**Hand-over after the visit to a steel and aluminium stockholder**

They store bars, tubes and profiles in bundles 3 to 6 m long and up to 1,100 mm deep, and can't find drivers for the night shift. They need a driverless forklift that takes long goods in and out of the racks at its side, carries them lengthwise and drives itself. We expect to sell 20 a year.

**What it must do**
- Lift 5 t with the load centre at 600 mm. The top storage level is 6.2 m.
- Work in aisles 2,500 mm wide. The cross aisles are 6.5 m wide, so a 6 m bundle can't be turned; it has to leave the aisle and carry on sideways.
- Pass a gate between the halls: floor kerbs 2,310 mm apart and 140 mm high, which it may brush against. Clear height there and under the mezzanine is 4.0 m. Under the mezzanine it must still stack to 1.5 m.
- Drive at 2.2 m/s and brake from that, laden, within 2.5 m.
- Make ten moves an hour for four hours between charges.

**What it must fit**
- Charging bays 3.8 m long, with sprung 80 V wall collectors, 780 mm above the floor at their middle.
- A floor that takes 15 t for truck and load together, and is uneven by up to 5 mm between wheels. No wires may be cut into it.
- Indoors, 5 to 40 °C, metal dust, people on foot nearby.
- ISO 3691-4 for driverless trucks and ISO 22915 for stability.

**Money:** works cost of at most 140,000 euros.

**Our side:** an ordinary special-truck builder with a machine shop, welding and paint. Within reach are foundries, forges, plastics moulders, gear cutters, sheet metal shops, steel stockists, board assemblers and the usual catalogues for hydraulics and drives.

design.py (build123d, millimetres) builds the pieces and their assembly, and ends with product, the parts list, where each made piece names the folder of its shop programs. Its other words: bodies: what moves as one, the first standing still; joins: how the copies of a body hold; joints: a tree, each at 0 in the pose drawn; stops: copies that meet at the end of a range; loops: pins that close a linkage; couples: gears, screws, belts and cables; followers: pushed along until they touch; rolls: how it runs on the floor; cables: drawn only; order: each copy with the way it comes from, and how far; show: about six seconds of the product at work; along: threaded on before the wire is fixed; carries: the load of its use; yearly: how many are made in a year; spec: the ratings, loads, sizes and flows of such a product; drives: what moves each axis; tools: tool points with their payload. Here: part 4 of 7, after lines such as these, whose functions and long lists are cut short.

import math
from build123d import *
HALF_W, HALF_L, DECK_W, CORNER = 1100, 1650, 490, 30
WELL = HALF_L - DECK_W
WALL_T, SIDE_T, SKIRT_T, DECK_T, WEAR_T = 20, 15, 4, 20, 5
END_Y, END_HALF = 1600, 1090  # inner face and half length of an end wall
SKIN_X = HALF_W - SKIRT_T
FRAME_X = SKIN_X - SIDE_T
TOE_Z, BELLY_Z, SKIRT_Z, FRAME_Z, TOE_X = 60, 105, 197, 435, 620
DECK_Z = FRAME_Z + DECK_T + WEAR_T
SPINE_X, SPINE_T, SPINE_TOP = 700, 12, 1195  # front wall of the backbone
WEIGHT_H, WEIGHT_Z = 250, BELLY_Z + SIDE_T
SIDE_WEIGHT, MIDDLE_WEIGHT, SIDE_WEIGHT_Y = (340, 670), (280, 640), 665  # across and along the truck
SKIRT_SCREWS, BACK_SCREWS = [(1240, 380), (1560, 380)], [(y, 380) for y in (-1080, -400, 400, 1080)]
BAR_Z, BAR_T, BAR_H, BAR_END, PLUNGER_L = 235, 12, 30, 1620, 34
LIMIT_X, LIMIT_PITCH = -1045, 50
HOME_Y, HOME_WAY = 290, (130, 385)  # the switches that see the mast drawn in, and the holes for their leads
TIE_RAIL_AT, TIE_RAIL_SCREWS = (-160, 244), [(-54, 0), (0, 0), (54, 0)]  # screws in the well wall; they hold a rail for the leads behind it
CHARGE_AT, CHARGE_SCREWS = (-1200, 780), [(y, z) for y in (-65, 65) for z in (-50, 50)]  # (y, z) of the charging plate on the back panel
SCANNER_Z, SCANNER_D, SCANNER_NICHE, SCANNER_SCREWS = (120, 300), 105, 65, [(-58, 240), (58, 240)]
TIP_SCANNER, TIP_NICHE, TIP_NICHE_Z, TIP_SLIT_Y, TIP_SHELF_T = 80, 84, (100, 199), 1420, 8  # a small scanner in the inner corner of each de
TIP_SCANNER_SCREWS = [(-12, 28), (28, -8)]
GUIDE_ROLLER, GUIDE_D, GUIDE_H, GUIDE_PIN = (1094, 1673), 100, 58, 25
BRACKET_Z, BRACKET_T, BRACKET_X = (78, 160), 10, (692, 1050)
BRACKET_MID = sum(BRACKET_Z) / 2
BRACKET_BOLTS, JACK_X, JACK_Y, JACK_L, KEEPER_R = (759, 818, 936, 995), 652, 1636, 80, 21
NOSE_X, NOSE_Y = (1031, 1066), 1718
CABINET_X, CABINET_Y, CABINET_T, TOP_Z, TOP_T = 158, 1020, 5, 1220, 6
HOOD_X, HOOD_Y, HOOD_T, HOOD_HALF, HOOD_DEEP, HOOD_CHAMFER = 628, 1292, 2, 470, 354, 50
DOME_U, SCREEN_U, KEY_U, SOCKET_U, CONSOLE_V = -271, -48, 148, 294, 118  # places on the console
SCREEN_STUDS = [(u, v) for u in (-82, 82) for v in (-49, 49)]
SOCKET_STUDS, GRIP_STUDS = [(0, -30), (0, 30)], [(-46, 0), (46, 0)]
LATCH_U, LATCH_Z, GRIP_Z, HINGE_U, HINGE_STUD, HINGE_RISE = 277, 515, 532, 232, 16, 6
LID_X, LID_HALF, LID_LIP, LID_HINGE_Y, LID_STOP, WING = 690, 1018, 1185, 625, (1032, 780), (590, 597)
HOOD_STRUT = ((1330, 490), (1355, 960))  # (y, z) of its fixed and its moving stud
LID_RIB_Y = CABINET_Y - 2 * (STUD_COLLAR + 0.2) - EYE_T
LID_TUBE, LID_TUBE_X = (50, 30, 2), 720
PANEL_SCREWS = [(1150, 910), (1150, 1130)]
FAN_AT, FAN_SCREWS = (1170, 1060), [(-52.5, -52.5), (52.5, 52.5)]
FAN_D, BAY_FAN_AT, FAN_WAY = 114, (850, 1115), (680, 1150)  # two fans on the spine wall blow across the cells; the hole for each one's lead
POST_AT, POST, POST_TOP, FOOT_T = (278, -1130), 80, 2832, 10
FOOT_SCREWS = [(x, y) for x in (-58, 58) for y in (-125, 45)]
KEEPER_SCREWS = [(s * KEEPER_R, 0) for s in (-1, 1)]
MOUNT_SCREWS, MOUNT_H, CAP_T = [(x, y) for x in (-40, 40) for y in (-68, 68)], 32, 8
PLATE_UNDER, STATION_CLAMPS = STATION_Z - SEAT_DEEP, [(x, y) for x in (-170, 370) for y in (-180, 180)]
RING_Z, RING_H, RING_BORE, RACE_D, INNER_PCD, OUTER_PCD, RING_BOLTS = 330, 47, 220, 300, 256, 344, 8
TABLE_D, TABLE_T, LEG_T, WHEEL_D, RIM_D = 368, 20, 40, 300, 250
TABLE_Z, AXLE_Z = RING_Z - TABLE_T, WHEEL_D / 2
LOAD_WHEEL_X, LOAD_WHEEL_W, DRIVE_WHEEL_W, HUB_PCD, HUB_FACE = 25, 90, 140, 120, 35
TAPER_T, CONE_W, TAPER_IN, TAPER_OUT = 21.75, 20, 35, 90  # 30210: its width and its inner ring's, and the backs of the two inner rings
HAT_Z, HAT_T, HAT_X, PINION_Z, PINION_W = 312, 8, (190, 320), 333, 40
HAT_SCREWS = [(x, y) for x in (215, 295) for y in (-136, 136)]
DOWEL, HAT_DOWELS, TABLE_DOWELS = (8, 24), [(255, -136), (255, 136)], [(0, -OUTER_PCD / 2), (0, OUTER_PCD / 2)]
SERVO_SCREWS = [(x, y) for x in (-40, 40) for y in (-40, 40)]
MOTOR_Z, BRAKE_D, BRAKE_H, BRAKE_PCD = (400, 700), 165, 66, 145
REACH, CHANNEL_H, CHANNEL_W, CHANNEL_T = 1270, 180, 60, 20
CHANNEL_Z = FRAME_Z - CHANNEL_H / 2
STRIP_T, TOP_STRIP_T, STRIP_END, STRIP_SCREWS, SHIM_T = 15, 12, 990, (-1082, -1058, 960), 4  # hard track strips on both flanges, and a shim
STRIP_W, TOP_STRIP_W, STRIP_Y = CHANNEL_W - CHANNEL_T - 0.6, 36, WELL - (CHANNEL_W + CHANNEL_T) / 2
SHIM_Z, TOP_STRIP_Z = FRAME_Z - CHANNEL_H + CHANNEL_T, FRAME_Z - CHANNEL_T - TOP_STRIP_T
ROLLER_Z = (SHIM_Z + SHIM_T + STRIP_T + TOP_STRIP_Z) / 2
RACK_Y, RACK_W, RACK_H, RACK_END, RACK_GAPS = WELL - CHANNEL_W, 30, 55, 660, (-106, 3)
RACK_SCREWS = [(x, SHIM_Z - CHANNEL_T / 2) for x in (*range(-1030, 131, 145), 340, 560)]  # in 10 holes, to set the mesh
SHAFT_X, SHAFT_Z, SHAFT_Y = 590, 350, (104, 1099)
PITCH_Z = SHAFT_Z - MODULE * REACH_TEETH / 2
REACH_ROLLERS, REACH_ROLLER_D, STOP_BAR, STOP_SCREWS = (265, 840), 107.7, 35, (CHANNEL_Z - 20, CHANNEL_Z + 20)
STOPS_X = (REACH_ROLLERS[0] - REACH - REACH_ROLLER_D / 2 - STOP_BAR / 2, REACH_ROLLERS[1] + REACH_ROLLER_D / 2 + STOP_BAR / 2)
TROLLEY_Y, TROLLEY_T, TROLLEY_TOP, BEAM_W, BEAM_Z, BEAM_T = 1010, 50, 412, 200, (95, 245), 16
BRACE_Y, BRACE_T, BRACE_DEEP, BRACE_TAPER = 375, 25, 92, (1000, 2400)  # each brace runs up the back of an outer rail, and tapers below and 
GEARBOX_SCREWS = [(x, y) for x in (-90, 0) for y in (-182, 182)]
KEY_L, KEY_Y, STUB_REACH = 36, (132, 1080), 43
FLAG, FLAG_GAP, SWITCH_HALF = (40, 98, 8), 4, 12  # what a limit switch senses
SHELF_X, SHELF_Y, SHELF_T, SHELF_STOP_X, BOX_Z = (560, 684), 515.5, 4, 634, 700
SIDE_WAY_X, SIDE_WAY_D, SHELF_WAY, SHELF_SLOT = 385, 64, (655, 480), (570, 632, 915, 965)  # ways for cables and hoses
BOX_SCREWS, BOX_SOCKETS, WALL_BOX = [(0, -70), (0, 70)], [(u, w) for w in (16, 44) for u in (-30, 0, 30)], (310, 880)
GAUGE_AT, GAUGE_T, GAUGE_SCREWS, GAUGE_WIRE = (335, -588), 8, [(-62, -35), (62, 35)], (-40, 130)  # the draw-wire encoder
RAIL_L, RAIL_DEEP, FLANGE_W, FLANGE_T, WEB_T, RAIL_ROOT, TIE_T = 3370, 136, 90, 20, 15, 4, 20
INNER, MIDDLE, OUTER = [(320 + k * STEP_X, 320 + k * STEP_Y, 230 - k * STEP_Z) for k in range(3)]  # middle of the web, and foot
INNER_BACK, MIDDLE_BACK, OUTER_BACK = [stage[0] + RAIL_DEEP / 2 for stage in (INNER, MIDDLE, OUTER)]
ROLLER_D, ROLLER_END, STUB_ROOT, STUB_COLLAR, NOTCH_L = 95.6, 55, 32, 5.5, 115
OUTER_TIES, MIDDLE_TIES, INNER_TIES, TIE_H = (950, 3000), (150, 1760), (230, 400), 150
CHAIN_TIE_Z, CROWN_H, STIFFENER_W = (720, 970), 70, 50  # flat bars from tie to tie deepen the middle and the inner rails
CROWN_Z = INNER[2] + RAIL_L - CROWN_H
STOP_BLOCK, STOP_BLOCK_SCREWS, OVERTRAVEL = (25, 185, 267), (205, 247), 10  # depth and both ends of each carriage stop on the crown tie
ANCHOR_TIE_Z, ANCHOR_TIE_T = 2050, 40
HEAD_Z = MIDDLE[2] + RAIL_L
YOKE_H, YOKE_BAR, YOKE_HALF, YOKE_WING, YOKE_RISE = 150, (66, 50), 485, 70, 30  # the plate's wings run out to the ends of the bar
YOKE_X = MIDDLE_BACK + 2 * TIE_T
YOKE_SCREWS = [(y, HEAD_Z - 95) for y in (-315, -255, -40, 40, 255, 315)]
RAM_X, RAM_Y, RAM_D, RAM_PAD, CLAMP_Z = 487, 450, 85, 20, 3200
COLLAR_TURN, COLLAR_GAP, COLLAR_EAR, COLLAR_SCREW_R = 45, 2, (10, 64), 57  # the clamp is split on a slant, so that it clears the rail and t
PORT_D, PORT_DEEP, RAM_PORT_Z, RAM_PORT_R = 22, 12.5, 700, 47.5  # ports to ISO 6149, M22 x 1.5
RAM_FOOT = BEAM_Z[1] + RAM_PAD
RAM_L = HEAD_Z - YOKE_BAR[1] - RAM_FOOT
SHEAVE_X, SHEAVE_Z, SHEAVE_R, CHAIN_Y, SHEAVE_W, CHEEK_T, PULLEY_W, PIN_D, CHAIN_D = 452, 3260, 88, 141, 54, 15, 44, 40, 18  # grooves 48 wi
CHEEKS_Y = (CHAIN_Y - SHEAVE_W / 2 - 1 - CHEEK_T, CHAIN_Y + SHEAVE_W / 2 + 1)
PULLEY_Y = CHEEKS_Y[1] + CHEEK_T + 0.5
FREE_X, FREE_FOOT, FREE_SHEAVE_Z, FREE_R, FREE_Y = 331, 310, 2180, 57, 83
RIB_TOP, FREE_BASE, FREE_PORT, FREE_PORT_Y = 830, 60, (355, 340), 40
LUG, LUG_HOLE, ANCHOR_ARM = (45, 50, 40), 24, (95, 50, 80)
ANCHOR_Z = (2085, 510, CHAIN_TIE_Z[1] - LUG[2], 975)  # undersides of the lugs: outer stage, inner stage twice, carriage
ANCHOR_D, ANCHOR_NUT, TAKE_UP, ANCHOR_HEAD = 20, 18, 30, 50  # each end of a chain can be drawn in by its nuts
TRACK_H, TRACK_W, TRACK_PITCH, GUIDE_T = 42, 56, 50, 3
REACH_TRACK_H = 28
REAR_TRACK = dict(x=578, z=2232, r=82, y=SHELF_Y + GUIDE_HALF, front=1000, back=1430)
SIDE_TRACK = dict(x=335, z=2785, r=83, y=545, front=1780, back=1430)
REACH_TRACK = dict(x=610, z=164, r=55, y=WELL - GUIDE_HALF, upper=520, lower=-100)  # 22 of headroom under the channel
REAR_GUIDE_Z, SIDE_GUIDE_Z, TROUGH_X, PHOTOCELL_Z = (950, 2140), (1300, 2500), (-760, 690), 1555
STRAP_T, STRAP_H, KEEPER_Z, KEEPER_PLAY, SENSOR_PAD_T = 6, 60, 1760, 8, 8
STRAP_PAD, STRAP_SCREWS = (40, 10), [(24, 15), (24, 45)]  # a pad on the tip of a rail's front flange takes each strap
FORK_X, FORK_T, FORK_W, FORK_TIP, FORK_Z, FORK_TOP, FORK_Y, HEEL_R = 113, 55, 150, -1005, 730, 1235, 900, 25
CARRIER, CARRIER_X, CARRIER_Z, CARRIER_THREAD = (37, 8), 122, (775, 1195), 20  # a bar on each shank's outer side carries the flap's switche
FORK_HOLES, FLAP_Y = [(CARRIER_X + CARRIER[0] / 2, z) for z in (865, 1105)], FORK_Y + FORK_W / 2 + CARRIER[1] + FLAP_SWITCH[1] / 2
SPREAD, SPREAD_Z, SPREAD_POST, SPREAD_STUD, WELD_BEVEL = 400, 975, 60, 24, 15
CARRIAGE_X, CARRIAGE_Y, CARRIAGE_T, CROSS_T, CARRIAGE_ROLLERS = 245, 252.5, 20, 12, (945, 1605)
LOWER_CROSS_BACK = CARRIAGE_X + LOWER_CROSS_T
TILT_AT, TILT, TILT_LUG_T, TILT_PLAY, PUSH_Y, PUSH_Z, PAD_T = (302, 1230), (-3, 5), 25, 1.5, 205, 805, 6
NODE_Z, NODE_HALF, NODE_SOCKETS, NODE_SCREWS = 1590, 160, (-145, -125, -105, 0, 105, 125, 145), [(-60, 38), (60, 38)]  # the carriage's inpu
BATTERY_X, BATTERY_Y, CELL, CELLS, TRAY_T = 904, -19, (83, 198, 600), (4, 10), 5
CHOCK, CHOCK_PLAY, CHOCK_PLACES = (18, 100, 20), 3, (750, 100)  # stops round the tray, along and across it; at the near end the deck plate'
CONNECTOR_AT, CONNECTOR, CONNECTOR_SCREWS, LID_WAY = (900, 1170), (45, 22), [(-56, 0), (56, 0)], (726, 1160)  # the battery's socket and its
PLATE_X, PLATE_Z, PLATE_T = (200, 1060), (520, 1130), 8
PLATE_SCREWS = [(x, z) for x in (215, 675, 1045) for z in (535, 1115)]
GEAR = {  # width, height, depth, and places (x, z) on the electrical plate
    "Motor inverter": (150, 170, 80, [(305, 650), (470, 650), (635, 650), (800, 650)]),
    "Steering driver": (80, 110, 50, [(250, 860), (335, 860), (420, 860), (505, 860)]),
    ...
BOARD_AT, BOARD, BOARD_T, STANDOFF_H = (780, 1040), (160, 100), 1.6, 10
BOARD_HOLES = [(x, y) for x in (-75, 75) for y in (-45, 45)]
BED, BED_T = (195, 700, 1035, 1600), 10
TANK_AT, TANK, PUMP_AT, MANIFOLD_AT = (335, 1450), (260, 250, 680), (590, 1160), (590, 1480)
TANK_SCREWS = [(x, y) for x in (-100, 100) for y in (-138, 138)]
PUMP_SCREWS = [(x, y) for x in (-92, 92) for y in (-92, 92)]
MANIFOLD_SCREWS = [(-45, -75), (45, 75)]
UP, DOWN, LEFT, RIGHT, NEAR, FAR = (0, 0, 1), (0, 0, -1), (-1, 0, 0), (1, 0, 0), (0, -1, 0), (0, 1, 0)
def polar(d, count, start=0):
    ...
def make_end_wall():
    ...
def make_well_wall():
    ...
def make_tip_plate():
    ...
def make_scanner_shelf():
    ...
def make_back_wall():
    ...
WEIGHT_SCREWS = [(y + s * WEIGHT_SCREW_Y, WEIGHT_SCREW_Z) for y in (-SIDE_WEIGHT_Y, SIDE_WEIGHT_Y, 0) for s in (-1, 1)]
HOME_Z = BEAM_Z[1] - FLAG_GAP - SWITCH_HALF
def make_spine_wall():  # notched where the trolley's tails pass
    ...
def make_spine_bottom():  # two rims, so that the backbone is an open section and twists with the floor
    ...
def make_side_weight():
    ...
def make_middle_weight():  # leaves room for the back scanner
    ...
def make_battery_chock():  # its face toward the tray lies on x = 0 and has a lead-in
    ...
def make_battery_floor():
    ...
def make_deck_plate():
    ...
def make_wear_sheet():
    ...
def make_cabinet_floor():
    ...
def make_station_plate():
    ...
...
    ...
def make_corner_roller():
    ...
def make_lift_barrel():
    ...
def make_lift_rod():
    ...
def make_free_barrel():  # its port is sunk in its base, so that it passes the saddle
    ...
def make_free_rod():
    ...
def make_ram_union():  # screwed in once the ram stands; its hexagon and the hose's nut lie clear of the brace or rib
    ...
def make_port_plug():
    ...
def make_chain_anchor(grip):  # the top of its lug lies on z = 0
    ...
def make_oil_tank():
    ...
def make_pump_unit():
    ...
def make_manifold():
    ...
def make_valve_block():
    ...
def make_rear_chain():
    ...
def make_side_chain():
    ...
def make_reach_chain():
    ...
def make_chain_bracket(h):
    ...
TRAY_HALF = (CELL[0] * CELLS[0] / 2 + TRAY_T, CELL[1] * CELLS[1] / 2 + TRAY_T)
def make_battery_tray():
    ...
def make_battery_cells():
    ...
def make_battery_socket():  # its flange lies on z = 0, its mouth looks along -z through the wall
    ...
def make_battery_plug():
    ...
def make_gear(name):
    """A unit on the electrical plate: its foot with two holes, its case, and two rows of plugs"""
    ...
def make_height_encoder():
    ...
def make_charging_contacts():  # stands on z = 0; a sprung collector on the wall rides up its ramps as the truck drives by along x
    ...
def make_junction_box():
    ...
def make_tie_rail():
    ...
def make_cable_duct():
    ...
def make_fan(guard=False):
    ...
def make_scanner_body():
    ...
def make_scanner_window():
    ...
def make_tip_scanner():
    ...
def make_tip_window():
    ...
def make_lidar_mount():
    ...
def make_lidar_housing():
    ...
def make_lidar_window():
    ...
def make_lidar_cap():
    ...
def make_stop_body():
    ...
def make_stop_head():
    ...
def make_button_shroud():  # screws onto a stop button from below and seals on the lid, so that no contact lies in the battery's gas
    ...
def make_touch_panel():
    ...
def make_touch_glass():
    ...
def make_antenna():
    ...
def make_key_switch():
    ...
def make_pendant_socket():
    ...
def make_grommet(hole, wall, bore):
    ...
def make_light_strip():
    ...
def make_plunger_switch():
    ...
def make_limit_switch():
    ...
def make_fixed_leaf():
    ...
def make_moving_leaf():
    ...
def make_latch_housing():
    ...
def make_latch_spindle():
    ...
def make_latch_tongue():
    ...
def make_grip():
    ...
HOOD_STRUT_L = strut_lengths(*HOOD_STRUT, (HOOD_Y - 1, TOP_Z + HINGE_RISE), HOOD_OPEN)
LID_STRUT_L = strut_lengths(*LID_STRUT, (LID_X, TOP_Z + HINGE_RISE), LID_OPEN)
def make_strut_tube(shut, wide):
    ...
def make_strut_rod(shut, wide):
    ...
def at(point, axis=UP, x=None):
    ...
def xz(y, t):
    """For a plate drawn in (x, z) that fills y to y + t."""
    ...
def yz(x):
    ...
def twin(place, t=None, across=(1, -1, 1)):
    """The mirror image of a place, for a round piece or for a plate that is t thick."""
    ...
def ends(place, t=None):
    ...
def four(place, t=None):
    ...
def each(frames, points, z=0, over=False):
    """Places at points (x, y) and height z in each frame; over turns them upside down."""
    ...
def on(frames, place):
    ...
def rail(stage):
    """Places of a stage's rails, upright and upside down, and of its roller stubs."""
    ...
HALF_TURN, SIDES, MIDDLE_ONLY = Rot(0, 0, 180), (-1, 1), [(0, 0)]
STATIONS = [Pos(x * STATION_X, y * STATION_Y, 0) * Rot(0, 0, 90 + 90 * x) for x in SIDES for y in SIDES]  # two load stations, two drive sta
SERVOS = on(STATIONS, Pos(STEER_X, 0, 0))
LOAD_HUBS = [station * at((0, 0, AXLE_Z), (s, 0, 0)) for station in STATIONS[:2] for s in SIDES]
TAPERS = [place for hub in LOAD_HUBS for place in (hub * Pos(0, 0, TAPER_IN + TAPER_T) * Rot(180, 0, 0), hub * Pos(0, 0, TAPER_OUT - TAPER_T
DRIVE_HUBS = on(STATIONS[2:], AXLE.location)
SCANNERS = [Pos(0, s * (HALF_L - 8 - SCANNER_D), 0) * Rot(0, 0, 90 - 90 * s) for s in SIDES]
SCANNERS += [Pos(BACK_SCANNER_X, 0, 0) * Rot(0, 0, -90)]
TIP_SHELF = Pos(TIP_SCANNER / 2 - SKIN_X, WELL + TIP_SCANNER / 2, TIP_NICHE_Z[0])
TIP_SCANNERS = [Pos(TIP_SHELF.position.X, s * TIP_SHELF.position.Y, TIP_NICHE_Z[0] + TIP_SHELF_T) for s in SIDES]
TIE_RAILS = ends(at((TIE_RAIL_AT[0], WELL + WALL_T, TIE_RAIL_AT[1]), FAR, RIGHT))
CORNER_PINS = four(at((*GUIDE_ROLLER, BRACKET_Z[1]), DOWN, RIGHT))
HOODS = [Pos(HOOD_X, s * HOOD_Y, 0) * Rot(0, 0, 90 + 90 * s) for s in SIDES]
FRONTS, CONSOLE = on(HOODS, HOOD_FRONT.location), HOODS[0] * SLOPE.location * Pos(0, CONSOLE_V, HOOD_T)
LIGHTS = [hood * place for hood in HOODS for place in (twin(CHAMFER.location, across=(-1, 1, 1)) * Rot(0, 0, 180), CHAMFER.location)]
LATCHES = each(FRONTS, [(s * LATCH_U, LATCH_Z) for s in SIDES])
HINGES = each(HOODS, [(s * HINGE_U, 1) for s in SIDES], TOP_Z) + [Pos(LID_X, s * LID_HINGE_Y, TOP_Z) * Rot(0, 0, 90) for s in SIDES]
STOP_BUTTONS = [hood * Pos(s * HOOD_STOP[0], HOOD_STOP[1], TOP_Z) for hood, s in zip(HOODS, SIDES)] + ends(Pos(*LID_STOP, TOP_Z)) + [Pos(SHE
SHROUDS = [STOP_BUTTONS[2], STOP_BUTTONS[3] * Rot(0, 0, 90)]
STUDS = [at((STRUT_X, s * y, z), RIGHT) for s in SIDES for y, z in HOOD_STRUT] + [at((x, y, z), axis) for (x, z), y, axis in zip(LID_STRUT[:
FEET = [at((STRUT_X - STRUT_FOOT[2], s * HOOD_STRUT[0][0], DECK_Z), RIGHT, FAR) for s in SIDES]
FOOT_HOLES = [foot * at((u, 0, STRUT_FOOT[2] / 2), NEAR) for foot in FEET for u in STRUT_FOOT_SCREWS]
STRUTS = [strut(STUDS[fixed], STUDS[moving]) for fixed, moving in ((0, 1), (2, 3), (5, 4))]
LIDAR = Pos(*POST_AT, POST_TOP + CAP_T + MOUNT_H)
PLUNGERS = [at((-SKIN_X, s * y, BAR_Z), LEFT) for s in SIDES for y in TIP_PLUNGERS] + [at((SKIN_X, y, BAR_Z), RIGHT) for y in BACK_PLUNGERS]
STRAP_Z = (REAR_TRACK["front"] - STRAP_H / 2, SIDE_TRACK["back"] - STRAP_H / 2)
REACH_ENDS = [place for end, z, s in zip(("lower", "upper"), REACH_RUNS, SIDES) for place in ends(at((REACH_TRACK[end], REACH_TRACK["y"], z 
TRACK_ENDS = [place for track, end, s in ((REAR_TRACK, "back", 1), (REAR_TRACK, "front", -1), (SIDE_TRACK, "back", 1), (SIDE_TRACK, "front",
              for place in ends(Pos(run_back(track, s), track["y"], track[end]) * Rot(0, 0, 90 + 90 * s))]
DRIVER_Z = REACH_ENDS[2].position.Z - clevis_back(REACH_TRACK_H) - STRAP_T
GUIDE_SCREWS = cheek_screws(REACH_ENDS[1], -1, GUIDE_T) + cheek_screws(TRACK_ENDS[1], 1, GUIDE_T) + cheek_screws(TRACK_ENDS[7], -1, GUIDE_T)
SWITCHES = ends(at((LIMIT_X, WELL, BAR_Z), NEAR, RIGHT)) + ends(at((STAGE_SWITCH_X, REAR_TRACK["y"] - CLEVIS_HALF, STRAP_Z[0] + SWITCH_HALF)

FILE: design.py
SWITCHES += ends(at((SPINE_X, HOME_Y, HOME_Z), LEFT, NEAR))
STRAP_PADS = [Pos(0, flange_tip(stage)[1], z) * yz(flange_tip(stage)[0]) for stage, z in zip((MIDDLE, INNER), STRAP_Z)]
FLAGS = [Pos(LIMIT_X + REACH + 5, TROLLEY_Y + TROLLEY_T, BAR_Z - SWITCH_HALF - FLAG_GAP - FLAG[2]), Pos(STAGE_SWITCH_X, OUTER[1] + WEB_T / 2, STRAP_Z[0] - FLAG_GAP - FLAG[2])]
FLAGS += [Pos(SPINE_X - FLAG_GAP - FLAG[1], HOME_Y, BEAM_Z[1]) * Rot(0, 0, -90)]
SENSOR_PADS = ends(at((run_back(SIDE_TRACK, -1) - GUIDE_T, SIDE_TRACK["y"], PHOTOCELL_Z), LEFT, FAR))
CHARGER = at((HALF_W, *CHARGE_AT), RIGHT, FAR)
REACH_STUBS = [place for x in REACH_ROLLERS for place in ends(at((x, TROLLEY_Y + TROLLEY_T, ROLLER_Z), FAR, UP))]
SHAFTS = ends(at((SHAFT_X, 0, SHAFT_Z), FAR, DOWN))
PINION_ENDS = on(SHAFTS, Pos(0, 0, RACK_Y)) + on(SERVOS, Pos(0, 0, PINION_Z + PINION_W))
OUTER_AT, MIDDLE_AT, INNER_AT = rail(OUTER), rail(MIDDLE), rail(INNER)
MAST_STUBS = OUTER_AT["top"] + MIDDLE_AT["top"] + MIDDLE_AT["foot"] + INNER_AT["foot"]
MAST_STUBS += [place for z in CARRIAGE_ROLLERS for place in ends(at((INNER[0], CARRIAGE_Y + CARRIAGE_T, z), FAR, RIGHT))]
RAMS, FREE_RAM = [Pos(RAM_X, s * RAM_Y, RAM_FOOT) for s in SIDES], Pos(FREE_X, 0, FREE_FOOT)
CLAMP = Pos(RAM_X, RAM_Y, CLAMP_Z)
COLLARS = ends(CLAMP * Rot(0, 0, COLLAR_TURN), TIE_T)
COLLAR_SCREWS = each(on(COLLARS, yz(0)), COLLAR_HOLES, COLLAR_GAP / 2 + COLLAR_EAR[0])
RAM_PORTS = [at((RAM_X, s * RAM_Y + w * RAM_PORT_R, RAM_PORT_Z), (0, w, 0)) for s in SIDES for w in SIDES]  # the first is plugged, the last is fed
UNIONS = RAM_PORTS[1:] + [at((FREE_PORT[0], FREE_PORT_Y, FREE_PORT[1]), FAR)]
MAIN_AXES, FREE_AXES = ends(at((SHEAVE_X, 0, SHEAVE_Z), FAR)), ends(at((FREE_X, 0, FREE_SHEAVE_Z), FAR))
SHEAVES = on(MAIN_AXES, Pos(0, 0, CHAIN_Y - SHEAVE_W / 2)) + on(FREE_AXES, Pos(0, 0, FREE_Y - SHEAVE_W / 2))
TILT_Y = CARRIAGE_Y - TILT_PLAY - TILT_LUG_T
TILT_CHEEK_Y = TILT_Y - TILT_PLAY - CARRIAGE_T
PINS = on(MAIN_AXES, Pos(0, 0, CHEEKS_Y[0])) + [FREE_AXES[1] * Pos(0, 0, -FREE_GRIP / 2)] + ends(at((TILT_AT[0], TILT_CHEEK_Y, TILT_AT[1]), FAR))
ARMS = [Pos(OUTER_BACK + ANCHOR_TIE_T, s * CHAIN_Y, ANCHOR_Z[0]) for s in SIDES]
LUGS = [Pos(INNER_BACK, s * CHAIN_Y, ANCHOR_Z[1]) * HALF_TURN for s in SIDES]
LUGS += [Pos(FREE_X + w * FREE_R - LUG_HOLE, s * FREE_Y, z) for w, z in zip((1, -1), ANCHOR_Z[2:]) for s in SIDES]
ARM_HOLES, LUG_HOLES = [Pos(SHEAVE_X + SHEAVE_R, s * CHAIN_Y, ANCHOR_Z[0]) for s in SIDES], on(LUGS, Pos(LUG_HOLE, 0, 0))
ANCHORS = each(ARM_HOLES, MIDDLE_ONLY, ANCHOR_ARM[2]) + each(LUG_HOLES, MIDDLE_ONLY, LUG[2])
PUSHERS = [at((LOWER_CROSS_BACK, s * PUSH_Y, PUSH_Z), RIGHT, FAR) for s in SIDES]
NODE = at((CARRIAGE_X, 0, NODE_Z), LEFT, NEAR)
SPREADERS = ends(at((SPREAD_X, SPREAD_POST, SPREAD_Z), FAR))
CARRIER_Y = FORK_Y + (FORK_W + CARRIER[1]) / 2
FORKS, CARRIERS, FLAPS = [[Pos(0, s * y, 0) for s in SIDES] for y in (FORK_Y, CARRIER_Y, FLAP_Y)]
BATTERY_AT, BATTERY_SOCKET = Pos(BATTERY_X, BATTERY_Y, FRAME_Z), at((CONNECTOR_AT[0], -CABINET_Y - CABINET_T, CONNECTOR_AT[1]), NEAR, RIGHT)
CHOCKS = [BATTERY_AT * Rot(0, 0, turn) * Pos(TRAY_HALF[k] + CHOCK_PLAY, s * CHOCK_PLACES[k], 0) * xz(-CHOCK[2] / 2, CHOCK[2]) for turn, k in ((0, 0), (180, 0), (90, 1)) for s in SIDES]
BOXES = [at((sum(SHELF_X) / 2, s * SHELF_Y, BOX_Z), (0, s, 0), (-s, 0, 0)) for s in SIDES] + [at((WALL_BOX[0], CABINET_Y + CABINET_T, WALL_BOX[1]), FAR, LEFT)]
PANEL = xz(-CABINET_Y - CABINET_T - PLATE_T, PLATE_T)
BOARD_PLACE = PANEL * Pos(*BOARD_AT, PLATE_T)
GAUGE = Pos(*GAUGE_AT, BEAM_Z[1] + GAUGE_T)
BED_TOP = Pos(0, 0, DECK_Z + BED_T)
FANS = [Pos(SKIN_X, s * FAN_AT[0], FAN_AT[1]) * yz(0) for s in SIDES]
BAY_FANS = [Pos(SPINE_X, s * BAY_FAN_AT[0], BAY_FAN_AT[1]) * yz(0) for s in SIDES]
BLANKING = xz(CABINET_Y + CABINET_T, CABINET_T)
SLANT = math.radians(REST_ANGLE)


def placed(piece, places):
    return [place * piece for place in places]


def gear(name):
    return placed(make_gear(name), each([PANEL], GEAR[name][3], PLATE_T))


if __name__ == "__main__":
    assembly = Compound(children=[
        *placed(make_spine_bottom(), [Pos(0, 0, BELLY_Z)]),  # Spine bottom
        *placed(make_spine_wall(), [yz(SPINE_X)]),  # Spine wall
        *placed(make_back_wall(), [yz(FRAME_X)]),  # Back wall
        *placed(make_side_weight(), [Pos(SPINE_X + SPINE_T, s * SIDE_WEIGHT_Y, WEIGHT_Z) for s in SIDES]),  # Side weight
        *placed(make_middle_weight(), [Pos(SPINE_X + SPINE_T, 0, WEIGHT_Z)]),  # Middle weight
        *placed(make_socket_screw(16, 40), each([yz(SPINE_X)], WEIGHT_SCREWS, 0, True)),  # Weight screw
        *placed(make_battery_floor(), [Pos(0, 0, FRAME_Z - SIDE_T)]),  # Battery floor
        *placed(make_battery_chock(), CHOCKS),  # Battery chock
        *placed(make_well_wall(), ends(xz(WELL, WALL_T), WALL_T)),  # Well wall
        *placed(make_end_wall(), ends(xz(END_Y, WALL_T), WALL_T)),  # End wall
        *placed(make_tip_plate(), ends(yz(-SKIN_X), SIDE_T)),  # Tip plate
        *placed(make_station_plate(), on(STATIONS, Pos(0, 0, PLATE_UNDER))),  # Station plate
        *placed(make_deck_plate(), ends(Pos(0, 0, FRAME_Z), DECK_T)),  # Deck plate
        *placed(make_wear_sheet(), ends(Pos(0, 0, DECK_Z - WEAR_T), WEAR_T)),  # Wear sheet
        *placed(make_cabinet_floor(), ends(Pos(0, 0, DECK_Z - WEAR_T), WEAR_T)),  # Cabinet floor
        *placed(make_reach_channel(), ends(at((0, WELL, CHANNEL_Z), NEAR, RIGHT))),  # Reach channel
        *placed(make_top_strip(), [Pos(0, s * STRIP_Y, TOP_STRIP_Z) for s in SIDES]),  # Top strip
        *placed(make_track_shim(), [Pos(0, s * STRIP_Y, SHIM_Z) for s in SIDES]),  # Track shim
        *placed(make_track_strip(), [Pos(0, s * STRIP_Y, SHIM_Z + SHIM_T) for s in SIDES]),  # Track strip
        *placed(make_socket_screw(8, 35), [at((x, s * STRIP_Y, SHIM_Z - CHANNEL_T), DOWN) for s in SIDES for x in STRIP_SCREWS]),  # Strip screw
        *placed(make_rack(), [Pos(SHAFT_X, 0, PITCH_Z) * xz(y, RACK_W) for y in (-RACK_Y, RACK_Y - RACK_W)]),  # Rack
        *placed(make_button_screw(8, 45), [at((x, s * (RACK_Y - RACK_W), z), (0, -s, 0)) for s in SIDES for x, z in RACK_SCREWS]),  # Rack screw
        *placed(make_reach_stop(), [p for x in STOPS_X for p in ends(at((x, WELL - CHANNEL_T, CHANNEL_Z), NEAR, RIGHT))]),  # Reach stop
        *placed(make_socket_screw(16, 50), [p for x in STOPS_X for z in STOP_SCREWS for p in ends(at((x, WELL - CHANNEL_T - STOP_BAR, z), NEAR))]),  # Stop screw
        *placed(make_chain_trough(), on(REACH_ENDS[:2], Pos(0, 0, -REACH_TRACK["lower"]))),  # Chain trough
        *placed(make_tie_rail(), TIE_RAILS),  # Tie rail
        *placed(make_button_screw(5, 25), each(TIE_RAILS, TIE_RAIL_SCREWS, -WALL_T, True)),  # Tie rail screw
        *placed(make_skirt(), [HALF_TURN, Location()]),  # Skirt
        *placed(make_back_skirt(), [yz(SKIN_X)]),  # Back skirt
        *placed(make_button_screw(8, 16), [at((x * HALF_W, s * y, z), (x, 0, 0)) for x in SIDES for s in SIDES for y, z in SKIRT_SCREWS] + each([yz(HALF_W)], BACK_SCREWS)),  # Skirt screw
        *placed(make_scanner_bracket(), SCANNERS),  # Scanner bracket
        *placed(make_scanner_body(), SCANNERS),  # Safety scanner
        *placed(make_scanner_window(), SCANNERS),  # Scanner window
        *placed(make_socket_screw(5, 12), each(on(SCANNERS, Plane.XZ.location), SCANNER_SCREWS, -6, True)),  # Scanner screw
        *placed(make_beam_shield(), on(SCANNERS, Plane.XZ.offset(6).location)),  # Beam shield
        *placed(make_scanner_shelf(), ends(TIP_SHELF, TIP_SHELF_T)),  # Scanner shelf
        *placed(make_tip_scanner(), TIP_SCANNERS),  # Tip scanner
        *placed(make_tip_window(), TIP_SCANNERS),  # Tip scanner window
        *placed(make_socket_screw(5, 16), [p for place in each([TIP_SHELF], TIP_SCANNER_SCREWS, 0, True) for p in ends(place)]),  # Tip scanner screw
        *placed(make_plunger_switch(), PLUNGERS),  # Plunger switch
        *placed(make_tip_bar(), ends(yz(-SKIN_X - PLUNGER_L - BAR_T), BAR_T)),  # Tip contact bar
        *placed(make_back_bar(), ends(yz(SKIN_X + PLUNGER_L), BAR_T)),  # Back contact bar
        *placed(make_button_screw(6, 20), each(PLUNGERS, MIDDLE_ONLY, PLUNGER_L + BAR_T)),  # Bar screw
        *placed(make_limit_switch(), SWITCHES),  # Limit switch
        *placed(make_socket_screw(5, 25), each(SWITCHES, [(s * LIMIT_PITCH / 2, 0) for s in SIDES], 16)),  # Switch screw
        *placed(make_switch_flag(), [p for flag in FLAGS for p in ends(flag, FLAG[2])]),  # Switch flag
        *placed(make_charging_contacts(), [CHARGER]),  # Charging contacts
        *placed(make_socket_screw(8, 12), each([CHARGER], CHARGE_SCREWS, -SKIRT_T, True)),  # Contacts screw
        # corner rollers
        *placed(make_bracket_base(), four(xz(END_Y + WALL_T, WALL_T), WALL_T)),  # Bracket base
        *placed(make_bracket_top(), four(Pos(0, 0, BRACKET_Z[1] - BRACKET_T), BRACKET_T)),  # Bracket top
        *placed(make_bracket_bottom(), four(Pos(0, 0, BRACKET_Z[0]), BRACKET_T)),  # Bracket bottom
        *placed(make_bracket_nose(), four(xz(NOSE_Y, 8), 8)),  # Bracket nose
        *placed(make_hex_bolt(20, 40), [p for x in BRACKET_BOLTS for p in four(at((x, END_Y + 2 * WALL_T, BRACKET_MID), FAR, UP))]),  # Bracket bolt
        *placed(make_jack_lug(), four(yz(JACK_X), SIDE_T)),  # Jack lug
        *placed(make_hex_bolt(16, JACK_L), four(at((BRACKET_X[0] - JACK_L, JACK_Y, BRACKET_MID), LEFT, UP))),  # Jack screw
        *placed(make_nut(16), four(at((JACK_X, JACK_Y, BRACKET_MID), LEFT, UP))),  # Jack nut
        *placed(make_corner_roller(), four(Pos(*GUIDE_ROLLER, BRACKET_MID - GUIDE_H / 2))),  # Corner roller
        *placed(make_corner_pin(), CORNER_PINS),  # Corner pin
        *placed(make_button_screw(5, 12), each(CORNER_PINS, KEEPER_SCREWS, -4, True)),  # Keeper screw
        # cabinets, hoods and lid
        *placed(make_cabinet_wall(), ends(xz(CABINET_Y, CABINET_T), CABINET_T)),  # Cabinet wall
        *placed(make_side_panel(), ends(yz(CABINET_X - CABINET_T), CABINET_T)),  # Side panel
        *placed(make_back_panel(), [yz(SKIN_X)]),  # Back panel
        *placed(make_near_top(), [twin(Pos(0, 0, TOP_Z - TOP_T), TOP_T)]),  # Near top
        *placed(make_far_top(), [Pos(0, 0, TOP_Z - TOP_T)]),  # Far top
        *placed(make_wing_gusset(), ends(xz(LID_HINGE_Y + 40, TOP_T), TOP_T)),  # Wing gusset
        *placed(make_console_skin(), HOODS[:1]),  # Console skin
        *placed(make_plain_skin(), HOODS[1:]),  # Plain skin
        *placed(make_left_cheek(), HOODS),  # Left cheek
        *placed(make_right_cheek(), HOODS),  # Right cheek
        *placed(make_hood_facet(), [hood * p for hood in HOODS for p in (twin(FACET.location, HOOD_T, (-1, 1, 1)), FACET.location)]),  # Hood facet
        *placed(make_light_cover(), on(LIGHTS, Pos(0, 0, HOOD_T))),  # Light cover
        *placed(make_light_strip(), on(LIGHTS, Pos(0, 0, HOOD_T - 8))),  # Light strip
        *placed(make_battery_lid(), [Location()]),  # Battery lid
        *placed(make_lid_rib(), [xz(LID_RIB_Y - SKIRT_T, SKIRT_T)]),  # Lid rib
        *placed(make_lid_tube(), [at((LID_TUBE_X + LID_TUBE[0] / 2, 0, TOP_Z - HOOD_T - LID_TUBE[1] / 2), NEAR, RIGHT)]),  # Lid tube
        *placed(make_hood_boss(), [Pos(0, s * HOOD_STRUT[1][0], HOOD_STRUT[1][1]) * yz(CABINET_X) for s in SIDES]),  # Hood boss
        *placed(make_strut_foot(), FEET),  # Strut foot
        *placed(make_socket_screw(6, 35), each(FOOT_HOLES, MIDDLE_ONLY, DECK_T + WEAR_T)),  # Hood foot screw
        *placed(make_button_screw(5, 10), each(STUDS[5:], MIDDLE_ONLY, -CABINET_T, True)),  # Wall stud screw
        *placed(make_fixed_leaf(), HINGES),  # Fixed leaf
        *placed(make_moving_leaf(), HINGES),  # Moving leaf
        *placed(make_nut(5), each(HINGES, [(s * HINGE_STUD, HINGE_STUD) for s in SIDES], -TOP_T, True)),  # Frame hinge nut
        *placed(make_nut(5), each(HINGES, [(s * HINGE_STUD, -HINGE_STUD) for s in SIDES], -HOOD_T, True)),  # Cover hinge nut
        *placed(make_strut_stud(), STUDS[:5]),  # Strut stud
        *placed(make_wall_stud(), STUDS[5:]),  # Wall stud
        *placed(make_strut_clip(), each(STUDS, MIDDLE_ONLY, 21.55)),  # Strut clip
        *placed(make_strut_tube(*HOOD_STRUT_L), STRUTS[:2]),  # Hood strut tube
        *placed(make_strut_rod(*HOOD_STRUT_L), STRUTS[:2]),  # Hood strut rod
        *placed(make_strut_tube(*LID_STRUT_L), STRUTS[2:]),  # Lid strut tube

        *placed(make_strut_rod(*LID_STRUT_L), STRUTS[2:]),  # Lid strut rod
        *placed(make_latch_housing(), LATCHES),  # Latch housing
        *placed(make_latch_spindle(), LATCHES),  # Latch spindle
        *placed(make_latch_tongue(), LATCHES),  # Latch tongue
        *placed(make_button_screw(5, 8), each(LATCHES, MIDDLE_ONLY, -22.2, True)),  # Tongue screw
        *placed(make_nut(22, 27, 5), each(LATCHES, MIDDLE_ONLY, -HOOD_T, True)),  # Latch nut
        *placed(make_latch_keeper(), on(LATCHES, Pos(0, DECK_Z - LATCH_Z, -18))),  # Latch keeper
        *placed(make_grip(), each(FRONTS, [(0, GRIP_Z)])),  # Grip
        *placed(make_nut(5), each(on(FRONTS, Pos(0, GRIP_Z, 0)), GRIP_STUDS, -HOOD_T, True)),  # Grip nut
        *placed(make_stop_body(), STOP_BUTTONS),  # Stop button
        *placed(make_stop_head(), STOP_BUTTONS),  # Stop button head
        *placed(make_nut(22, 27, 5), each(STOP_BUTTONS[:4], MIDDLE_ONLY, -HOOD_T, True) + each(STOP_BUTTONS[4:], MIDDLE_ONLY, -SHELF_T, True)),  # Button nut
        *placed(make_button_shroud(), SHROUDS),  # Button shroud
        *placed(make_antenna(), [CONSOLE * Pos(DOME_U, 0, 0)]),  # Antenna dome
        *placed(make_touch_panel(), [CONSOLE * Pos(SCREEN_U, 0, 0)]),  # Touch panel
        *placed(make_touch_glass(), [CONSOLE * Pos(SCREEN_U, 0, 5)]),  # Touch glass
        *placed(make_key_switch(), [CONSOLE * Pos(KEY_U, 0, 0)]),  # Key switch
        *placed(make_pendant_socket(), [CONSOLE * Pos(SOCKET_U, 0, 0)]),  # Pendant socket
        *placed(make_nut(22, 27, 5), each([CONSOLE], [(DOME_U, 0), (KEY_U, 0)], -HOOD_T, True)),  # Console ring nut
        *placed(make_nut(5), each([CONSOLE], [(SCREEN_U + u, v) for u, v in SCREEN_STUDS] + [(SOCKET_U + u, v) for u, v in SOCKET_STUDS], -HOOD_T, True)),  # Console nut
        *placed(make_grommet(30, TOP_T, 12), [Pos(*POST_AT, TOP_Z - TOP_T)]),  # Post grommet
        *placed(make_post_foot(), [Pos(*POST_AT, TOP_Z)]),  # Post foot
        *placed(make_post(), [Pos(*POST_AT, TOP_Z + FOOT_T)]),  # Post
        *placed(make_post_gusset(), [at((POST_AT[0] + x, POST_AT[1] - POST / 2, TOP_Z + FOOT_T), LEFT, NEAR) for x in (-24, 34)]),  # Post gusset
        *placed(make_post_cap(), [Pos(*POST_AT, POST_TOP)]),  # Post cap
        *placed(make_socket_screw(8, 30), each([Pos(*POST_AT, TOP_Z)], FOOT_SCREWS, FOOT_T)),  # Post screw
        *placed(make_nylon_nut(8), each([Pos(*POST_AT, TOP_Z)], FOOT_SCREWS, -TOP_T, True)),  # Post nut
        *placed(make_lidar_mount(), [LIDAR * Pos(0, 0, -MOUNT_H)]),  # Lidar mount
        *placed(make_lidar_housing(), [LIDAR]),  # Lidar housing
        *placed(make_lidar_window(), [LIDAR]),  # Lidar window
        *placed(make_lidar_cap(), [LIDAR]),  # Lidar cap
        *placed(make_button_screw(6, 12), each([LIDAR], MOUNT_SCREWS, 6 - MOUNT_H)),  # Lidar screw
        # battery, controls and pump
        *placed(make_battery_tray(), [BATTERY_AT]),  # Battery tray
        *placed(make_battery_cells(), [BATTERY_AT]),  # Battery cells
        *placed(make_battery_socket(), [BATTERY_SOCKET]),  # Battery socket
        *placed(make_blanking_plate(), [BLANKING]),  # Blanking plate
        *placed(make_button_screw(6, 10), each([BATTERY_SOCKET], CONNECTOR_SCREWS, 5) + each([BLANKING * Pos(*CONNECTOR_AT)], CONNECTOR_SCREWS, 0, True)),  # Socket screw
        *placed(make_battery_plug(), [BATTERY_SOCKET]),  # Battery plug
        *placed(make_grommet(20, CABINET_T, 7), [at((LID_WAY[0], -CABINET_Y, LID_WAY[1]), NEAR)]),  # Lid grommet
        *placed(make_electrical_plate(), [PANEL]),  # Electrical plate
        *placed(make_socket_screw(5, 12), each([PANEL], PLATE_SCREWS, PLATE_T)),  # Plate screw
        *gear("Motor inverter"),  # Motor inverter
        *gear("Steering driver"),  # Steering driver
        *gear("Converter"),  # Converter
        *gear("Control fuse"),  # Control fuse
        *gear("Main contactor"),  # Main contactor
        *gear("Valve relay"),  # Valve relay
        *gear("Main fuse"),  # Main fuse
        *gear("Steering fuse"),  # Steering fuse
        *gear("Safety controller"),  # Safety controller
        *gear("Vehicle computer"),  # Vehicle computer
        *gear("Network switch"),  # Network switch
        *gear("Terminal block"),  # Terminal block
        *placed(make_socket_screw(5, 12), each([PANEL], GEAR_SCREWS, PLATE_T + 5)),  # Unit screw
        *placed(make_standoff(), each([BOARD_PLACE], BOARD_HOLES)),  # Standoff
        *placed(make_controller_board(), [BOARD_PLACE * Pos(0, 0, STANDOFF_H)]),  # Controller board
        *placed(make_socket_screw(3, 6), each([BOARD_PLACE], BOARD_HOLES, STANDOFF_H + BOARD_T)),  # Board screw
        *placed(make_cable_duct(), [Pos(CABINET_X, s * PANEL_SCREWS[0][0], (PANEL_SCREWS[0][1] + PANEL_SCREWS[1][1]) / 2) * yz(0) for s in SIDES]),  # Cable duct
        *placed(make_button_screw(6, 12), [at((CABINET_X - CABINET_T, s * y, z), LEFT) for s in SIDES for y, z in PANEL_SCREWS]),  # Duct screw
        *placed(make_fan(), on(FANS, Rot(180, 0, 90))),  # Fan
        *placed(make_button_screw(4, 12), each(FANS, FAN_SCREWS, SKIRT_T)),  # Fan screw
        *placed(make_fan(guard=True), on(BAY_FANS, Rot(180, 0, 90))),  # Battery fan
        *placed(make_button_screw(4, 20), each(BAY_FANS, FAN_SCREWS, SPINE_T)),  # Battery fan screw
        *placed(make_grommet(20, CABINET_T, 7), ends(at((FAN_WAY[0], CABINET_Y, FAN_WAY[1]), FAR))),  # Fan grommet
        *placed(make_pump_bed(), [Pos(0, 0, DECK_Z)]),  # Pump bed
        *placed(make_oil_tank(), each([BED_TOP], [TANK_AT])),  # Oil tank
        *placed(make_pump_unit(), each([BED_TOP], [PUMP_AT])),  # Pump unit
        *placed(make_manifold(), each([BED_TOP], [MANIFOLD_AT])),  # Manifold
        *placed(make_socket_screw(8, 16), each([BED_TOP * Pos(*TANK_AT)], TANK_SCREWS, 7)),  # Tank screw
        *placed(make_socket_screw(8, 25), each([BED_TOP * Pos(*PUMP_AT)], PUMP_SCREWS, 16)),  # Pump screw
        *placed(make_socket_screw(8, 20), each([BED_TOP * Pos(*MANIFOLD_AT)], MANIFOLD_SCREWS, 11)),  # Manifold screw
        # wheel stations
        *placed(make_slewing_ring(), STATIONS),  # Slewing ring
        *placed(make_slewing_gear(), STATIONS),  # Slewing gear
        *placed(make_socket_screw(12, 55), each(STATIONS, polar(INNER_PCD, RING_BOLTS, 22.5), RING_SEAT, True)),  # Ring screw
        *placed(make_socket_screw(12, 40), each(STATIONS, polar(OUTER_PCD, RING_BOLTS, 22.5), TABLE_Z, True)),  # Table screw
        *placed(make_servo_bracket(), STATIONS),  # Servo bracket
        *placed(make_socket_screw(12, 30), each(STATIONS, HAT_SCREWS, PLATE_UNDER - HAT_T, True)),  # Servo bracket screw
        *placed(make_dowel(), each(STATIONS, HAT_DOWELS, PLATE_UNDER - HAT_T) + each(STATIONS, TABLE_DOWELS, RING_Z - DOWEL[1] / 2)),  # Station dowel
        *placed(make_steering_servo(), SERVOS),  # Steering servo
        *placed(make_servo_shaft(), SERVOS),  # Servo shaft
        *placed(make_socket_screw(8, 20), each(SERVOS, SERVO_SCREWS, HAT_Z + HAT_T)),  # Servo screw
        *placed(make_steering_pinion(), each(SERVOS, MIDDLE_ONLY, PINION_Z)),  # Steering pinion
        *placed(make_turntable(), each(STATIONS[:2], MIDDLE_ONLY, TABLE_Z)),  # Turntable
        *placed(make_wheel_leg(), on(STATIONS[:2], AXLE.location * Pos(0, 0, -LEG_T / 2))),  # Wheel leg
        *placed(make_load_axle(), on(STATIONS[:2], AXLE.location)),  # Load axle
        *placed(make_load_wheel(), each(LOAD_HUBS, MIDDLE_ONLY, LOAD_WHEEL_X)),  # Load wheel
        *placed(make_tyre(LOAD_WHEEL_W), each(LOAD_HUBS, MIDDLE_ONLY, LOAD_WHEEL_X)),  # Load tyre
        *placed(make_wheel_seal(), each(LOAD_HUBS, MIDDLE_ONLY, LOAD_WHEEL_X + 1)),  # Wheel seal
        *placed(make_bearing_cup(), TAPERS),  # Wheel bearing cup
        *placed(make_bearing_cone(), TAPERS),  # Wheel bearing cone
        *placed(make_cone_spacer(), each(LOAD_HUBS, MIDDLE_ONLY, TAPER_IN + CONE_W)),  # Cone spacer
        *placed(make_lock_nut(), each(LOAD_HUBS, MIDDLE_ONLY, TAPER_OUT)),  # Axle nut
        *placed(make_hub_cap(), each(LOAD_HUBS, MIDDLE_ONLY, LOAD_WHEEL_X + LOAD_WHEEL_W, True)),  # Hub cap
        *placed(make_drive_gearbox(), STATIONS[2:]),  # Drive gearbox
        *placed(make_drive_hub(), STATIONS[2:]),  # Drive hub
        *placed(make_traction_motor(), STATIONS[2:]),  # Traction motor
        *placed(make_traction_brake(), each(STATIONS[2:], MIDDLE_ONLY, MOTOR_Z[1])),  # Traction brake
        *placed(make_socket_screw(8, 80), each(STATIONS[2:], polar(BRAKE_PCD, 3), MOTOR_Z[1] + BRAKE_H)),  # Brake screw
        *placed(make_traction_encoder(), each(STATIONS[2:], MIDDLE_ONLY, MOTOR_Z[1] + BRAKE_H)),  # Traction encoder
        *placed(make_socket_screw(4, 10), each(STATIONS[2:], polar(72, 2, 90), MOTOR_Z[1] + BRAKE_H + 3)),  # Encoder screw
        *placed(make_drive_wheel(), DRIVE_HUBS),  # Drive wheel
        *placed(make_tyre(DRIVE_WHEEL_W), each(DRIVE_HUBS, MIDDLE_ONLY, -DRIVE_WHEEL_W / 2)),  # Drive tyre
        *placed(make_socket_screw(12, 45), each(DRIVE_HUBS, polar(HUB_PCD, 6), 10, True)),  # Wheel screw
        # reach trolley
        *placed(make_trolley_beam(), [at((BEAM_X, 0, sum(BEAM_Z) / 2), NEAR, RIGHT)]),  # Trolley beam
        *placed(make_near_trolley_side(), [xz(-TROLLEY_Y - TROLLEY_T, TROLLEY_T)]),  # Near trolley side
        *placed(make_far_trolley_side(), [xz(TROLLEY_Y, TROLLEY_T)]),  # Far trolley side
        *placed(make_reach_stub(), REACH_STUBS),  # Reach stub
        *placed(make_reach_roller(), each(REACH_STUBS, MIDDLE_ONLY, STUB_REACH)),  # Reach roller
        *placed(make_mast_brace(), ends(xz(BRACE_Y, BRACE_T), BRACE_T)),  # Mast brace
        *placed(make_ram_pad(), on(RAMS, Pos(0, 0, -RAM_PAD))),  # Ram pad
        *placed(make_chain_driver(), ends(Pos(0, 0, DRIVER_Z), STRAP_T)),  # Chain driver
        *placed(make_shelf(), [Location()]),  # Shelf
        *placed(make_grommet(36, SHELF_T, 20), [at((SHELF_WAY[0], -SHELF_Y, SHELF_WAY[1]), FAR)]),  # Shelf grommet
        *placed(make_reach_motor(), [Pos(SHAFT_X, 0, SHAFT_Z)]),  # Reach motor
        *placed(make_reach_output(), [Pos(SHAFT_X, 0, SHAFT_Z)]),  # Reach output
        *placed(make_socket_screw(12, 30), each([Pos(SHAFT_X, 0, BEAM_Z[1])], GEARBOX_SCREWS, 16)),  # Reach motor screw
        *placed(make_half_shaft(), SHAFTS),  # Half shaft
        *placed(make_key(), [shaft * Pos(KEYSEAT, 0, y) for y in KEY_Y for shaft in SHAFTS] + on(SERVOS, Pos(KEYSEAT, 0, PINION_Z + PINION_W / 2))),  # Key
        *placed(make_ball_bearing_inner(), each(SHAFTS, MIDDLE_ONLY, SEAT_Y)),  # Shaft bearing inner ring
        *placed(make_ball_bearing_outer(), each(SHAFTS, MIDDLE_ONLY, SEAT_Y)),  # Shaft bearing outer ring
        *placed(make_reach_pinion(), each(SHAFTS, MIDDLE_ONLY, RACK_Y, True)),  # Reach pinion
        *placed(make_pinion_washer(), PINION_ENDS),  # Pinion washer
        *placed(make_socket_screw(12, 25), each(PINION_ENDS, MIDDLE_ONLY, 5)),  # Pinion screw
        *placed(make_pinion_guard(), [Pos(SHAFT_X, 0, SHAFT_Z) * p for p in ends(xz(TROLLEY_Y + TROLLEY_T, PINION_W - 2), PINION_W - 2)]),  # Pinion guard
        *placed(make_encoder_bracket(), [GAUGE * Pos(0, 0, -GAUGE_T)]),  # Encoder bracket
        *placed(make_height_encoder(), [GAUGE]),  # Height encoder
        *placed(make_socket_screw(6, 12), each([GAUGE], GAUGE_SCREWS, 5)),  # Height encoder screw
        *placed(make_junction_box(), BOXES[::2]),  # Junction box
        *placed(make_valve_block(), BOXES[1:2]),  # Valve block
        *placed(make_socket_screw(8, 16), each(BOXES[:2], BOX_SCREWS, -SHELF_T, True) + each(BOXES[2:], BOX_SCREWS, -CABINET_T, True)),  # Box screw
        *placed(make_reach_chain(), [at((REACH_TRACK["x"], s * REACH_TRACK["y"], REACH_TRACK["z"]), NEAR, DOWN) for s in SIDES]),  # Reach energy chain
        *placed(make_chain_bracket(REACH_TRACK_H), REACH_ENDS),  # Reach chain bracket
        # mast
        *placed(make_left_rail(), [INNER_AT["over"][0], OUTER_AT["upright"][1]]),  # Left rail
        *placed(make_right_rail(), [OUTER_AT["upright"][0], INNER_AT["over"][1]]),  # Right rail
        *placed(make_middle_rail(), [MIDDLE_AT["over"][0], MIDDLE_AT["upright"][1]]),  # Middle rail
        *placed(make_roller_stub(), MAST_STUBS),  # Roller stub
        *placed(make_mast_roller(), each(MAST_STUBS, MIDDLE_ONLY, STUB_COLLAR)),  # Mast roller
        *placed(make_outer_tie(), [Pos(0, 0, z) * yz(OUTER_BACK) for z in OUTER_TIES]),  # Outer tie
        *placed(make_anchor_tie(), [Pos(0, 0, ANCHOR_TIE_Z) * yz(OUTER_BACK)]),  # Anchor tie
        *placed(make_middle_tie(), [Pos(0, 0, z) * yz(MIDDLE_BACK) for z in MIDDLE_TIES]),  # Middle tie
        *placed(make_head_tie(), [Pos(0, 0, HEAD_Z - YOKE_H) * yz(MIDDLE_BACK)]),  # Head tie
        *placed(make_middle_stiffener(), [Pos(MIDDLE_BACK, s * (MIDDLE[1] + 5 - STIFFENER_W / 2), z + TIE_H) for z in MIDDLE_TIES for s in SIDES]),  # Middle stiffener
        *placed(make_inner_tie(), [Pos(0, 0, z) * yz(INNER_BACK) for z in INNER_TIES]),  # Inner tie
        *placed(make_chain_tie(), [yz(INNER_BACK)]),  # Chain tie
        *placed(make_crown_tie(), [Pos(0, 0, CROWN_Z) * yz(INNER_BACK)]),  # Crown tie
        *placed(make_inner_stiffener(), [Pos(INNER_BACK, s * (INNER[1] + 5 - STIFFENER_W / 2), CHAIN_TIE_Z[1]) for s in SIDES]),  # Inner stiffener
        *placed(make_carriage_stop(), ends(Pos(0, 0, CROWN_Z) * yz(INNER_BACK - STOP_BLOCK[0]), STOP_BLOCK[0])),  # Carriage stop
        *placed(make_socket_screw(12, 40), [at((INNER_BACK + TIE_T, s * y, CROWN_Z + CROWN_H / 2), RIGHT) for s in SIDES for y in STOP_BLOCK_SCREWS]),  # Carriage stop screw
        *placed(make_yoke_plate(), [Pos(0, 0, HEAD_Z - YOKE_H) * yz(YOKE_X - TIE_T)]),  # Yoke plate
        *placed(make_yoke_bar(), [Pos(YOKE_X, 0, HEAD_Z - YOKE_BAR[1])]),  # Yoke bar
        *placed(make_socket_screw(16, 40), each([yz(YOKE_X)], YOKE_SCREWS)),  # Yoke screw
        *placed(make_sheave_cheek(), [p for y in CHEEKS_Y for p in ends(Pos(SHEAVE_X, 0, SHEAVE_Z) * xz(y, CHEEK_T), CHEEK_T)]),  # Sheave cheek
        *placed(make_collar_seat(), ends(CLAMP, TIE_T)),  # Collar seat
        *placed(make_ram_collar(), COLLARS),  # Ram collar
        *placed(make_button_screw(6, 20), COLLAR_SCREWS),  # Collar screw
        *placed(make_lift_barrel(), RAMS),  # Lift ram barrel
        *placed(make_lift_rod(), RAMS),  # Lift ram rod
        *placed(make_socket_screw(16, 60), each(RAMS, MIDDLE_ONLY, -RAM_PAD - BEAM_T, True)),  # Ram foot screw
        *placed(make_button_screw(16, 80), each(RAMS, MIDDLE_ONLY, RAM_L + YOKE_BAR[1])),  # Ram head screw
        *placed(make_main_sheave(), SHEAVES[:2]),  # Main sheave
        *placed(make_free_sheave(), SHEAVES[2:]),  # Free sheave
        *placed(make_sheave_bush(), each(SHEAVES, MIDDLE_ONLY, (SHEAVE_W - BUSH_L) / 2)),  # Sheave bush
        *placed(make_hose_pulley(), each(MAIN_AXES, MIDDLE_ONLY, PULLEY_Y)),  # Hose pulley
        *placed(make_main_pin(), PINS[:2]),  # Main sheave pin
        *placed(make_free_pin(), PINS[2:3]),  # Free sheave pin
        *placed(make_tilt_pin(), PINS[3:]),  # Tilt pin
        *placed(make_pin_circlip(), [pin * Pos(0, 0, grip + 0.05) for pin, grip in zip(PINS, (MAIN_GRIP, MAIN_GRIP, FREE_GRIP, TILT_GRIP, TILT_GRIP))]),  # Pin circlip
        *placed(make_anchor_arm(), ARMS),  # Anchor arm
        *placed(make_anchor_lug(), LUGS),  # Anchor lug
        *placed(make_chain_anchor(ANCHOR_ARM[2]), ANCHORS[:2]),  # Long chain anchor
        *placed(make_chain_anchor(LUG[2]), ANCHORS[2:]),  # Chain anchor
        *placed(make_nut(ANCHOR_D), ANCHORS + [p for z in (0, -ANCHOR_NUT) for p in each(ARM_HOLES + LUG_HOLES, MIDDLE_ONLY, z, True)]),  # Anchor nut
        *placed(make_ram_seat(), [Pos(INNER_BACK, 0, INNER[2]) * HALF_TURN]),  # Ram seat
        *placed(make_ram_saddle(), [Pos(FREE_X, 0, CHAIN_TIE_Z[1])]),  # Ram saddle
        *placed(make_ram_rib(), ends(xz(RAM_SEAT[1] / 2, TIE_T), TIE_T)),  # Ram rib
        *placed(make_free_barrel(), [FREE_RAM]),  # Free ram barrel
        *placed(make_free_rod(), [FREE_RAM]),  # Free ram rod
        *placed(make_nylon_nut(16), each([FREE_RAM], MIDDLE_ONLY, -RAM_SEAT[2], True)),  # Free ram nut
        *placed(make_ram_union(), UNIONS),  # Ram union
        *placed(make_port_plug(), RAM_PORTS[:1]),  # Port plug
        *placed(make_middle_strap(), ends(Pos(0, 0, STRAP_Z[0]), STRAP_H)),  # Middle strap
        *placed(make_inner_strap(), ends(Pos(0, 0, STRAP_Z[1]), STRAP_H)),  # Inner strap
        *placed(make_strap_pad(), [p for place in STRAP_PADS for p in ends(place, STRAP_PAD[1])]),  # Strap pad
        *placed(make_button_screw(6, 16), [p for place in each(STRAP_PADS, STRAP_SCREWS, -STRAP_T, True) for p in ends(place)]),  # Strap screw
        *placed(make_rear_guide(), [Pos(run_back(REAR_TRACK, 1), s * REAR_TRACK["y"], 0) * HALF_TURN for s in SIDES]),  # Rear guide

        *placed(make_side_guide(), [Pos(run_back(SIDE_TRACK, -1), s * SIDE_TRACK["y"], 0) for s in SIDES]),  # Side guide
        *placed(make_chain_keeper(), ends(Pos(0, 0, KEEPER_Z), STRAP_H)),  # Chain keeper
        *placed(make_rear_chain(), [at((REAR_TRACK["x"], s * REAR_TRACK["y"], REAR_TRACK["z"]), NEAR, RIGHT) for s in SIDES]),  # Rear energy chain
        *placed(make_side_chain(), [at((SIDE_TRACK["x"], s * SIDE_TRACK["y"], SIDE_TRACK["z"]), NEAR, RIGHT) for s in SIDES]),  # Side energy chain
        *placed(make_chain_bracket(TRACK_H), TRACK_ENDS),  # Chain end bracket
        *placed(make_button_screw(5, 8), GUIDE_SCREWS),  # Guide screw
